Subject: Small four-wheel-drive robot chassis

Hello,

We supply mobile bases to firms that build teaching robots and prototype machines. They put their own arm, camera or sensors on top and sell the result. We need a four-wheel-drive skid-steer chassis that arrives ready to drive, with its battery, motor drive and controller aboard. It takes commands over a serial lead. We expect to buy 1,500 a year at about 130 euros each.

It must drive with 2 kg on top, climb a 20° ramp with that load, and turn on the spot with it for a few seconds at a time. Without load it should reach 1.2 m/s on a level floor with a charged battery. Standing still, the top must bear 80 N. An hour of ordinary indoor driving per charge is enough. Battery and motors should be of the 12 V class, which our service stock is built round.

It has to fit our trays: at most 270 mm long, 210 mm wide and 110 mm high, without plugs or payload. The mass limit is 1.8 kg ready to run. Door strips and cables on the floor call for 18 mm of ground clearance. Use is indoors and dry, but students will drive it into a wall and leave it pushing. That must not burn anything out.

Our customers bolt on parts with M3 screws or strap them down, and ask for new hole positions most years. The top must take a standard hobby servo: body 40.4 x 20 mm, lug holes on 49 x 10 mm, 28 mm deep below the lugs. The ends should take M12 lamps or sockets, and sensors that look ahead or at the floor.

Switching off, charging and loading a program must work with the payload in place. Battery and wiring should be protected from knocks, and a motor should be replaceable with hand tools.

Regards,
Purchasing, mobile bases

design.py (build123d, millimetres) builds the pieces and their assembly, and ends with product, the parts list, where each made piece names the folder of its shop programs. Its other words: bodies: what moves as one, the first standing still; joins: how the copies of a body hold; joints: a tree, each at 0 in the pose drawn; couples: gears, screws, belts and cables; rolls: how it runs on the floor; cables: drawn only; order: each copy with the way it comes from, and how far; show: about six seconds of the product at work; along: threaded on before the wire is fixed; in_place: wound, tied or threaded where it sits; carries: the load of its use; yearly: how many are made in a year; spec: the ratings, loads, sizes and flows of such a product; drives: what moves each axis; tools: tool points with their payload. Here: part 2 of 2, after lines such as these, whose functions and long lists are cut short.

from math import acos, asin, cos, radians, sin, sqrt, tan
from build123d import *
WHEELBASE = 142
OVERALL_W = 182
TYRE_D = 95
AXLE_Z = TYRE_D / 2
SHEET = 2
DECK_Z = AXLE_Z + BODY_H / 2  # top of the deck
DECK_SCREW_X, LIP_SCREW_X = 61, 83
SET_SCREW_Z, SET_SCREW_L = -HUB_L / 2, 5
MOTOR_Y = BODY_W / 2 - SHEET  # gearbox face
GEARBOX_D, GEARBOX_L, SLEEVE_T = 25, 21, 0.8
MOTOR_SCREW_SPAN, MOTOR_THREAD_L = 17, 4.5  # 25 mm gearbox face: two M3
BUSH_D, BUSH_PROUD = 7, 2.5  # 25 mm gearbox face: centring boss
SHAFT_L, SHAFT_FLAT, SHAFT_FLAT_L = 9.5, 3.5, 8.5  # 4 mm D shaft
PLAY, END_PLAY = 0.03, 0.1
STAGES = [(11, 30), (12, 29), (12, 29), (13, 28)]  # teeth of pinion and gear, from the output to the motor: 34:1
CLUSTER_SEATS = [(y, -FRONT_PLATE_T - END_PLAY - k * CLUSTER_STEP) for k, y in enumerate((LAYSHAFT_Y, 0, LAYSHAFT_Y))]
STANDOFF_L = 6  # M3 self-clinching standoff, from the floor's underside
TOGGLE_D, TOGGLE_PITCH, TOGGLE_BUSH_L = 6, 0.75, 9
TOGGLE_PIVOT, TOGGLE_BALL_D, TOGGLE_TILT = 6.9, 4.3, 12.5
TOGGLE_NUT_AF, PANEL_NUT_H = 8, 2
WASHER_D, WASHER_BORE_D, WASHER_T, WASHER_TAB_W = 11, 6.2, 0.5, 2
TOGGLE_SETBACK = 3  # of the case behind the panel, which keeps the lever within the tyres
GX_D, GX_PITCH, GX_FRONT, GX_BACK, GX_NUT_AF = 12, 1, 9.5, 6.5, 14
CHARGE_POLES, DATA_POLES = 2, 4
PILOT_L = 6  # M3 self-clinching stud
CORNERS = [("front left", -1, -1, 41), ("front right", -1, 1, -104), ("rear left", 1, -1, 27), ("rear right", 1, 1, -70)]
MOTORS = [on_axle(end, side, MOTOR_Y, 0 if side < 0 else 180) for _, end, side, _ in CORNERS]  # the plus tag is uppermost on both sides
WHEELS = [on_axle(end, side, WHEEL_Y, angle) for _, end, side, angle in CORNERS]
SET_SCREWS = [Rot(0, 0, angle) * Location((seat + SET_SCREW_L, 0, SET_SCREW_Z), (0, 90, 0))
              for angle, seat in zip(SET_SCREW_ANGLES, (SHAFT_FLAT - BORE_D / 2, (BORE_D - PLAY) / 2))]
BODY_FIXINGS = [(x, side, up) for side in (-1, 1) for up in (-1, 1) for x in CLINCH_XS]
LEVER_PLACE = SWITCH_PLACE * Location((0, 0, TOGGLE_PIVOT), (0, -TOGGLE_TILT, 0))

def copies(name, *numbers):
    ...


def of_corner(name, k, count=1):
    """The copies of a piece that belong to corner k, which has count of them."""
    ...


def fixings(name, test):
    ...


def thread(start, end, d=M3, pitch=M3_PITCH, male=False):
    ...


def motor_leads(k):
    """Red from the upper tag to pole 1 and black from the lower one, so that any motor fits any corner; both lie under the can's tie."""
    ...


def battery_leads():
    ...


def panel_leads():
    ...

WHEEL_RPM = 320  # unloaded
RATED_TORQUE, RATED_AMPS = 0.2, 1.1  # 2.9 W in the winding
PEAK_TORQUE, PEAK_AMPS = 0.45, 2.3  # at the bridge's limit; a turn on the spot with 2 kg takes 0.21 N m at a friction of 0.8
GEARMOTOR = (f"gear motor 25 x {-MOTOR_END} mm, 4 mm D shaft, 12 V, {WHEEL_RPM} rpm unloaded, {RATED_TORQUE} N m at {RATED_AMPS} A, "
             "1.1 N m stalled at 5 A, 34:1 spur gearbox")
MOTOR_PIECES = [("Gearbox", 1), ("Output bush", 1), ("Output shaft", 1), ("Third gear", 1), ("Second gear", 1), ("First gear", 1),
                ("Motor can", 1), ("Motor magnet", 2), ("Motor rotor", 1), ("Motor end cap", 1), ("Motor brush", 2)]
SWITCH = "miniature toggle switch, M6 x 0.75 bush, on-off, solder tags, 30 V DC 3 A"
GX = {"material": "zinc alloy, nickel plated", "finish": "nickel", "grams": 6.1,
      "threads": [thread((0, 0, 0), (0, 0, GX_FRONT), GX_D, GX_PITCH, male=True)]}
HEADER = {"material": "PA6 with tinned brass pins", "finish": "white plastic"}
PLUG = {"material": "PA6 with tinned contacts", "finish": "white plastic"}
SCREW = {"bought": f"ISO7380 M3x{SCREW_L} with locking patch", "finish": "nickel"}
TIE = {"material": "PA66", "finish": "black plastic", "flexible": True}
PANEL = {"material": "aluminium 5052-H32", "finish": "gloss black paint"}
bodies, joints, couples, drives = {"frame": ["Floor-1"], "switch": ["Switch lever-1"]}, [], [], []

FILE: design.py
for k, (name, end, side, _) in enumerate(CORNERS):
    bodies[name] = [*of_corner("Output shaft", k), *of_corner("Wheel", k), *of_corner("Tyre", k), *of_corner("Set screw", k, 2)]
    joints.append({"name": name, "type": "hinge", "on": "frame", "moves": name, "at": [end * WHEELBASE / 2, side * MOTOR_Y, AXLE_Z], "axis": [0, -1, 0]})
    drives.append({"joint": name, "by": [*of_corner("Motor can", k), *of_corner("Motor rotor", k)], "rated": RATED_TORQUE, "peak": PEAK_TORQUE, "speed": WHEEL_RPM * 6, "brake": False})
    train = zip(("Third gear", "Second gear", "First gear", "Motor rotor"), [*CLUSTER_SEATS, (0, -GEARBOX_L)], STAGES)
    last_joint, last_copy = name, f"Output shaft-{k + 1}"
    for piece, (y, z), (pinion_teeth, gear_teeth) in train:
        joint, copy = f"{name} {piece.lower()}", f"{piece}-{k + 1}"
        bodies[joint] = [copy]
        joints.append({"name": joint, "type": "hinge", "on": "frame", "moves": joint, "at": list((MOTORS[k] * Pos(0, y, z)).position), "axis": [0, -1, 0]})
        couples.append({"follows": joint, "drive": last_joint, "ratio": -gear_teeth / pinion_teeth, "between": [copy, last_copy], "unit": True})
        last_joint, last_copy = joint, copy
joints.append({"name": "main switch", "type": "hinge", "on": "frame", "moves": "switch", "at": list(LEVER_PLACE.position),
               "axis": [0, -1, 0], "range": [0, 2 * TOGGLE_TILT], "holds_by": ["Main switch-1", "Switch lever-1"]})


def side_steps(side):
    """A side panel with its nuts."""
    return [{"put": [f"Side panel-{1 if side < 0 else 2}"]},
            *[{"put": fixings("Clinch nut", lambda x, s, u: (s, u) == (side, up)), "from": [0, 0, -up], "travel": 10} for up in (-1, 1)]]


def motor_steps(k):
    """A gearmotor comes in through the frame's open end, and then its shaft goes out through the side."""
    _, end, side, _ = CORNERS[k]
    return [{"put": [copy for piece, count in MOTOR_PIECES for copy in of_corner(piece, k, count)],
             "path": [[0, -side * (BUSH_PROUD + SHAFT_L + 1), 0], [end * 60, 0, 0]]},
            {"put": of_corner("Motor screw", k, 2), "from": [0, side, 0], "travel": 15},
            {"put": of_corner("Lead tie", k), "in_place": "tied"}]


def over_lever(z, way=1):
    """The way of what sits at z over the switch's case: along the bush, and then along the tilted lever."""
    return {"path": [[way * (TOGGLE_BUSH_L - z + END_PLAY), 0, 0], list(Plane(LEVER_PLACE).z_dir * way * 20)]}


def wheel_steps(k):
    side = CORNERS[k][2]
    return [{"group": f"wheel {k + 1}", "steps": [{"put": of_corner("Wheel", k)}, {"put": of_corner("Tyre", k), "from": [0, side, 0], "travel": 20}]},
            {"put": [f"@wheel {k + 1}"], "from": [0, side, 0], "travel": 25},
            *[{"put": [copy], "from": list(Plane(WHEELS[k] * seat).z_dir), "travel": 12} for copy, seat in zip(of_corner("Set screw", k, 2), SET_SCREWS)]]


ABOVE, BELOW = {"from": [0, 0, 1], "travel": 50}, {"from": [0, 0, -1], "travel": 15}
AHEAD, BEHIND = {"from": [-1, 0, 0], "travel": 40}, {"from": [1, 0, 0], "travel": 40}
WHEEL_NAMES = [corner[0] for corner in CORNERS]
BOARD_SOCKETS = [*copies("Motor socket", 1, 2, 3, 4), "Power header-1", "Data header-1", "Battery socket-1"]
BOARD_PLUGS = [*copies("Motor plug", 1, 2, 3, 4), "Power plug-1", "Data plug-1", "Battery plug-1"]

product = {
    "name": "4WD skid-steer robot chassis",
    "yearly": 1500,
    "pieces": {
        "Floor": {"folder": "floor", **PANEL},
        "Deck": {"folder": "deck", **PANEL},
        "Side panel": {"folder": "side_panel", **PANEL},
        "End panel": {"folder": "end_panel", **PANEL},
        "Wheel": {"folder": "wheel", "material": "aluminium A380", "finish": "gloss black paint"},  # the skimmed rim faces are bare metal
        "Tyre": {"folder": "tyre", "material": "rubber NR", "finish": "black rubber"},
        "Driver board": {"folder": "driver_board", "material": "FR4", "finish": "black plastic"},  # black solder mask
        "Gearbox": {"bought": GEARMOTOR, "material": "steel", "finish": "zinc steel", "grams": 43,
                    "threads": [thread((way * MOTOR_SCREW_SPAN / 2, 0, 0), (way * MOTOR_SCREW_SPAN / 2, 0, -MOTOR_THREAD_L)) for way in (-1, 1)]},
        "Output bush": {"bought": GEARMOTOR, "material": "sintered bronze", "finish": "bronze", "grams": 1.3},
        "Output shaft": {"bought": GEARMOTOR, "material": "hardened stainless steel", "finish": "steel", "grams": 2.6},
        **{f"{nth} gear": {"bought": GEARMOTOR, "material": "steel", "finish": "steel", "grams": 1.3} for nth in ("Third", "Second", "First")},
        "Motor can": {"bought": GEARMOTOR, "material": "steel", "finish": "zinc steel", "grams": 19.5},
        "Motor magnet": {"bought": GEARMOTOR, "material": "ferrite", "finish": "dark grey plastic", "grams": 5.9},
        "Motor rotor": {"bought": GEARMOTOR, "material": "steel and copper", "finish": "copper", "grams": 27},
        "Motor end cap": {"bought": GEARMOTOR, "material": "PA6-GF30", "finish": "black plastic", "grams": 2},
        "Motor brush": {"bought": GEARMOTOR, "material": "brass and carbon", "finish": "brass", "grams": 0.3},
        "Battery": {"bought": "lithium-ion battery pack 3S 18650, 11.1 V, 2.6 Ah, 12 A, with protection board, thermistor and leads",
                    "material": "lithium-ion cells in shrink sleeve", "finish": "black plastic", "grams": 150},
        "Battery tie": {"bought": "cable tie 4.8 x 200, nylon, 220 N", "grams": 1.4, **TIE},
        "Cross tie": {"bought": "cable tie 4.8 x 250, nylon, 220 N", "grams": 1.7, **TIE},
        "Lead tie": {"bought": "cable tie 2.5 x 160, nylon, 80 N", "grams": 0.45, **TIE},
        "Motor socket": {"bought": "board socket JST XH, 2 poles, 3 A", "grams": 0.3, **HEADER},
        "Motor plug": {"bought": "crimp plug JST XH, 2 poles, 3 A", "grams": 0.2, **PLUG},
        "Battery socket": {"bought": "board socket JST VH, 2 poles, 10 A", "grams": 0.7, **HEADER},
        "Battery plug": {"bought": "crimp plug JST VH, 2 poles, 10 A", "grams": 0.6, **PLUG},
        "Power header": {"bought": "board socket JST XH, 4 poles, 3 A", "grams": 0.5, **HEADER},
        "Power plug": {"bought": "crimp plug JST XH, 4 poles, 3 A", "grams": 0.4, **PLUG},
        "Data header": {"bought": "board socket JST PH, 4 poles, 2 A", "grams": 0.3, **HEADER},
        "Data plug": {"bought": "crimp plug JST PH, 4 poles, 2 A", "grams": 0.2, **PLUG},
        "Main switch": {"bought": SWITCH, "material": "brass and thermoset plastic", "finish": "nickel", "grams": 3,
                        "threads": [thread((0, 0, 0), (0, 0, TOGGLE_BUSH_L), TOGGLE_D, TOGGLE_PITCH, male=True)]},
        "Switch lever": {"bought": SWITCH, "material": "brass", "finish": "chrome", "grams": 0.9},
        "Tab washer": {"bought": "tab washer for M6 toggle switch", "material": "steel", "finish": "nickel", "grams": 0.3},
        "Switch washer": {"bought": f"washer {WASHER_BORE_D} x {WASHER_D} x {WASHER_T}", "material": "steel", "finish": "nickel", "grams": 0.25},
        "Switch nut": {"bought": "thin panel nut M6x0.75, hexagon 8, 2 thick, brass", "material": "brass", "finish": "nickel", "grams": 0.45,
                       "threads": [thread((0, 0, 0), (0, 0, PANEL_NUT_H), TOGGLE_D, TOGGLE_PITCH)]},
        "Charging socket": {"bought": f"keyed panel socket GX12, {CHARGE_POLES} pins, solder cups, 5 A", **GX},
        "Data socket": {"bought": f"keyed panel socket GX12, {DATA_POLES} pins, solder cups, 5 A", **GX},
        "Socket nut": {"bought": "thin panel nut M12x1, hexagon 14, 2 thick, brass", "material": "brass", "finish": "nickel", "grams": 1,
                       "threads": [thread((0, 0, 0), (0, 0, PANEL_NUT_H), GX_D, GX_PITCH)]},
        "Standoff": {"bought": f"STANDOFF M3x{STANDOFF_L}"},
        "Pilot stud": {"bought": f"STUD M3x{PILOT_L}"},
        "Clinch nut": {"bought": "CLINCH M3"},
        "Body screw": SCREW,
        "Motor screw": SCREW,
        "Board screw": SCREW,
        "Set screw": {"bought": f"ISO4026 M3x{SET_SCREW_L} with locking patch", "finish": "blackened steel"},
    },
    "bodies": bodies,
    "joins": [
        *[[f"Clinch nut-{n}", f"Side panel-{1 if side < 0 else 2}", "press"] for n, (_, side, _) in enumerate(BODY_FIXINGS, 1)],
        *[[f"Tyre-{n}", f"Wheel-{n}", "snap"] for n in (1, 2, 3, 4)],  # stretched over the rim, and its rib rolled into the groove
        *[[copy, "Floor-1", "press"] for name in ("Standoff", "Pilot stud") for copy in copies(name, 1, 2, 3, 4)],
        *[[copy, "Driver board-1", "solder"] for copy in BOARD_SOCKETS],
        *[[plugged, seat, "press"] for plugged, seat in zip(BOARD_PLUGS, BOARD_SOCKETS)],
        *[[tie, held, "tie"] for tie in (*copies("Battery tie", 1, 2), "Cross tie-1") for held in ("Battery-1", "Floor-1")],
        *[[f"Lead tie-{n}", f"Motor can-{n}", "tie"] for n in (1, 2, 3, 4)],
    ],
    "joints": joints,
    "couples": couples,
    "drives": drives,
    "rolls": {"along": [-1, 0, 0], "wheels": [[name, f"Tyre-{n}"] for n, name in enumerate(WHEEL_NAMES, 1)]},
    "tools": [{"on": "Deck-1", "at": [0, 0, DECK_Z], "payload_kg": 2}],  # what it drives and steers with
    "carries": [{"on": ["Deck-1"], "newtons": 80}],  # what the body bears
    # Rails:
    #   VM, 11.1 V (12.4 V full), 4.4 A at the rated torque and 9.2 A at most: battery, two 1 mm2 leads, J1, 10 A fuse F1 in a holder, transistor Q1.
    #   +5V, 0.1 A: regulator U5 from VM, for the controller A1.
    #   Charge, 1 A, from a 12.6 V lithium-ion charger with a keyed GX12 plug: charging socket, two leads, J7, blocking diode D3,
    #     resettable fuse F2, F1, battery. The pack's own board cuts off at 4.25 V a cell, and by its thermistor.
    # Loads, each on a red and a black AWG 22 lead that is soldered to its tag and sleeved:
    #   front left motor on J2, fuse F3 and H-bridge U1;  front right motor on J3, F4 and U2;
    #   rear left motor on J4, F5 and U3;  rear right motor on J5, F6 and U4. The left poles are crossed on the board.
    #   Each bridge limits its motor to 2.3 A; its 1.5 A resettable fuse carries the rated current, and, heated by the bridge beside it, cuts off a stalled motor.
    # The main switch reaches J7 by two leads and carries only Q1's gate current; it, or a live charger (through D4), cuts all four drives.
    # The data socket reaches J6 by four leads (receive, transmit, reset, ground): it takes the commands, and loads A1's program.
    # There are no encoders or brakes: the bridges short the motors to stop.
    "cables": [*[one for k in range(len(CORNERS)) for one in motor_leads(k)], *battery_leads(), *panel_leads()],
    "order": [
        {"put": ["Floor-1"]},
        {"put": [*copies("Standoff", 1, 2, 3, 4), *copies("Pilot stud", 1, 2, 3, 4)], **BELOW},
        {"group": "left side", "steps": side_steps(-1)},
        {"put": ["@left side"], **ABOVE},
        {"group": "right side", "steps": side_steps(1)},
        {"put": ["@right side"], **ABOVE},
        {"put": fixings("Body screw", lambda x, side, up: (abs(x), up) == (DECK_SCREW_X, -1)), **BELOW},
        *[step for k in range(len(CORNERS)) for step in motor_steps(k)],
        {"put": ["End panel-1"], **AHEAD},
        {"group": "rear end", "steps": [
            {"put": ["End panel-2"]},
            {"group": "toggle", "steps": [{"put": ["Main switch-1", "Switch lever-1"]},
                                          {"put": ["Switch nut-1"], **over_lever(TOGGLE_SETBACK - WASHER_T - PANEL_NUT_H)},
                                          {"put": ["Tab washer-1"], **over_lever(TOGGLE_SETBACK - WASHER_T)}]},
            {"put": ["@toggle"], **over_lever(TOGGLE_SETBACK, -1)},
            {"put": ["Switch washer-1"], **over_lever(TOGGLE_SETBACK + SHEET)},
            {"put": ["Switch nut-2"], **over_lever(TOGGLE_SETBACK + SHEET + WASHER_T)},
            {"put": ["Charging socket-1", "Data socket-1"], **AHEAD},
            {"put": copies("Socket nut", 1, 2), **BEHIND}]},
        {"put": ["@rear end"], **BEHIND},
        {"put": fixings("Body screw", lambda x, side, up: (abs(x), up) == (LIP_SCREW_X, -1)), **BELOW},
        {"put": fixings("Body screw", lambda x, side, up: (abs(x), up) == (LIP_SCREW_X, 1)), **ABOVE},
        {"group": "board", "steps": [{"put": ["Driver board-1"]}, {"put": BOARD_SOCKETS, **ABOVE}]},
        {"put": ["@board"], **ABOVE},
        {"put": copies("Board screw", 1, 2, 3, 4), **ABOVE},
        {"put": ["Battery-1"], **ABOVE},
        {"put": copies("Battery tie", 1, 2), "in_place": "tied"},
        {"put": ["Cross tie-1"], "in_place": "tied"},
        *[step for k in range(len(CORNERS)) for step in wheel_steps(k)],
        {"put": BOARD_PLUGS, **ABOVE},
        {"put": ["Deck-1"], **ABOVE},
        {"put": fixings("Body screw", lambda x, side, up: (abs(x), up) == (DECK_SCREW_X, 1)), **ABOVE},
    ],
    "show": [
        {"move": {"main switch": 2 * TOGGLE_TILT}, "seconds": 0.5},
        {"move": {"roll": 300}, "seconds": 2.5},
        {"move": {"roll": 0}, "seconds": 2.5},
        {"move": {"main switch": 0}, "seconds": 0.5},
    ],
    "spec": {"size": [240, OVERALL_W, TYRE_D], "grams": 1800, "volts": 12, "run_hours": 1,
             "loads": [{"joint": name, "newton_metres": PEAK_TORQUE} for name in WHEEL_NAMES]},
}
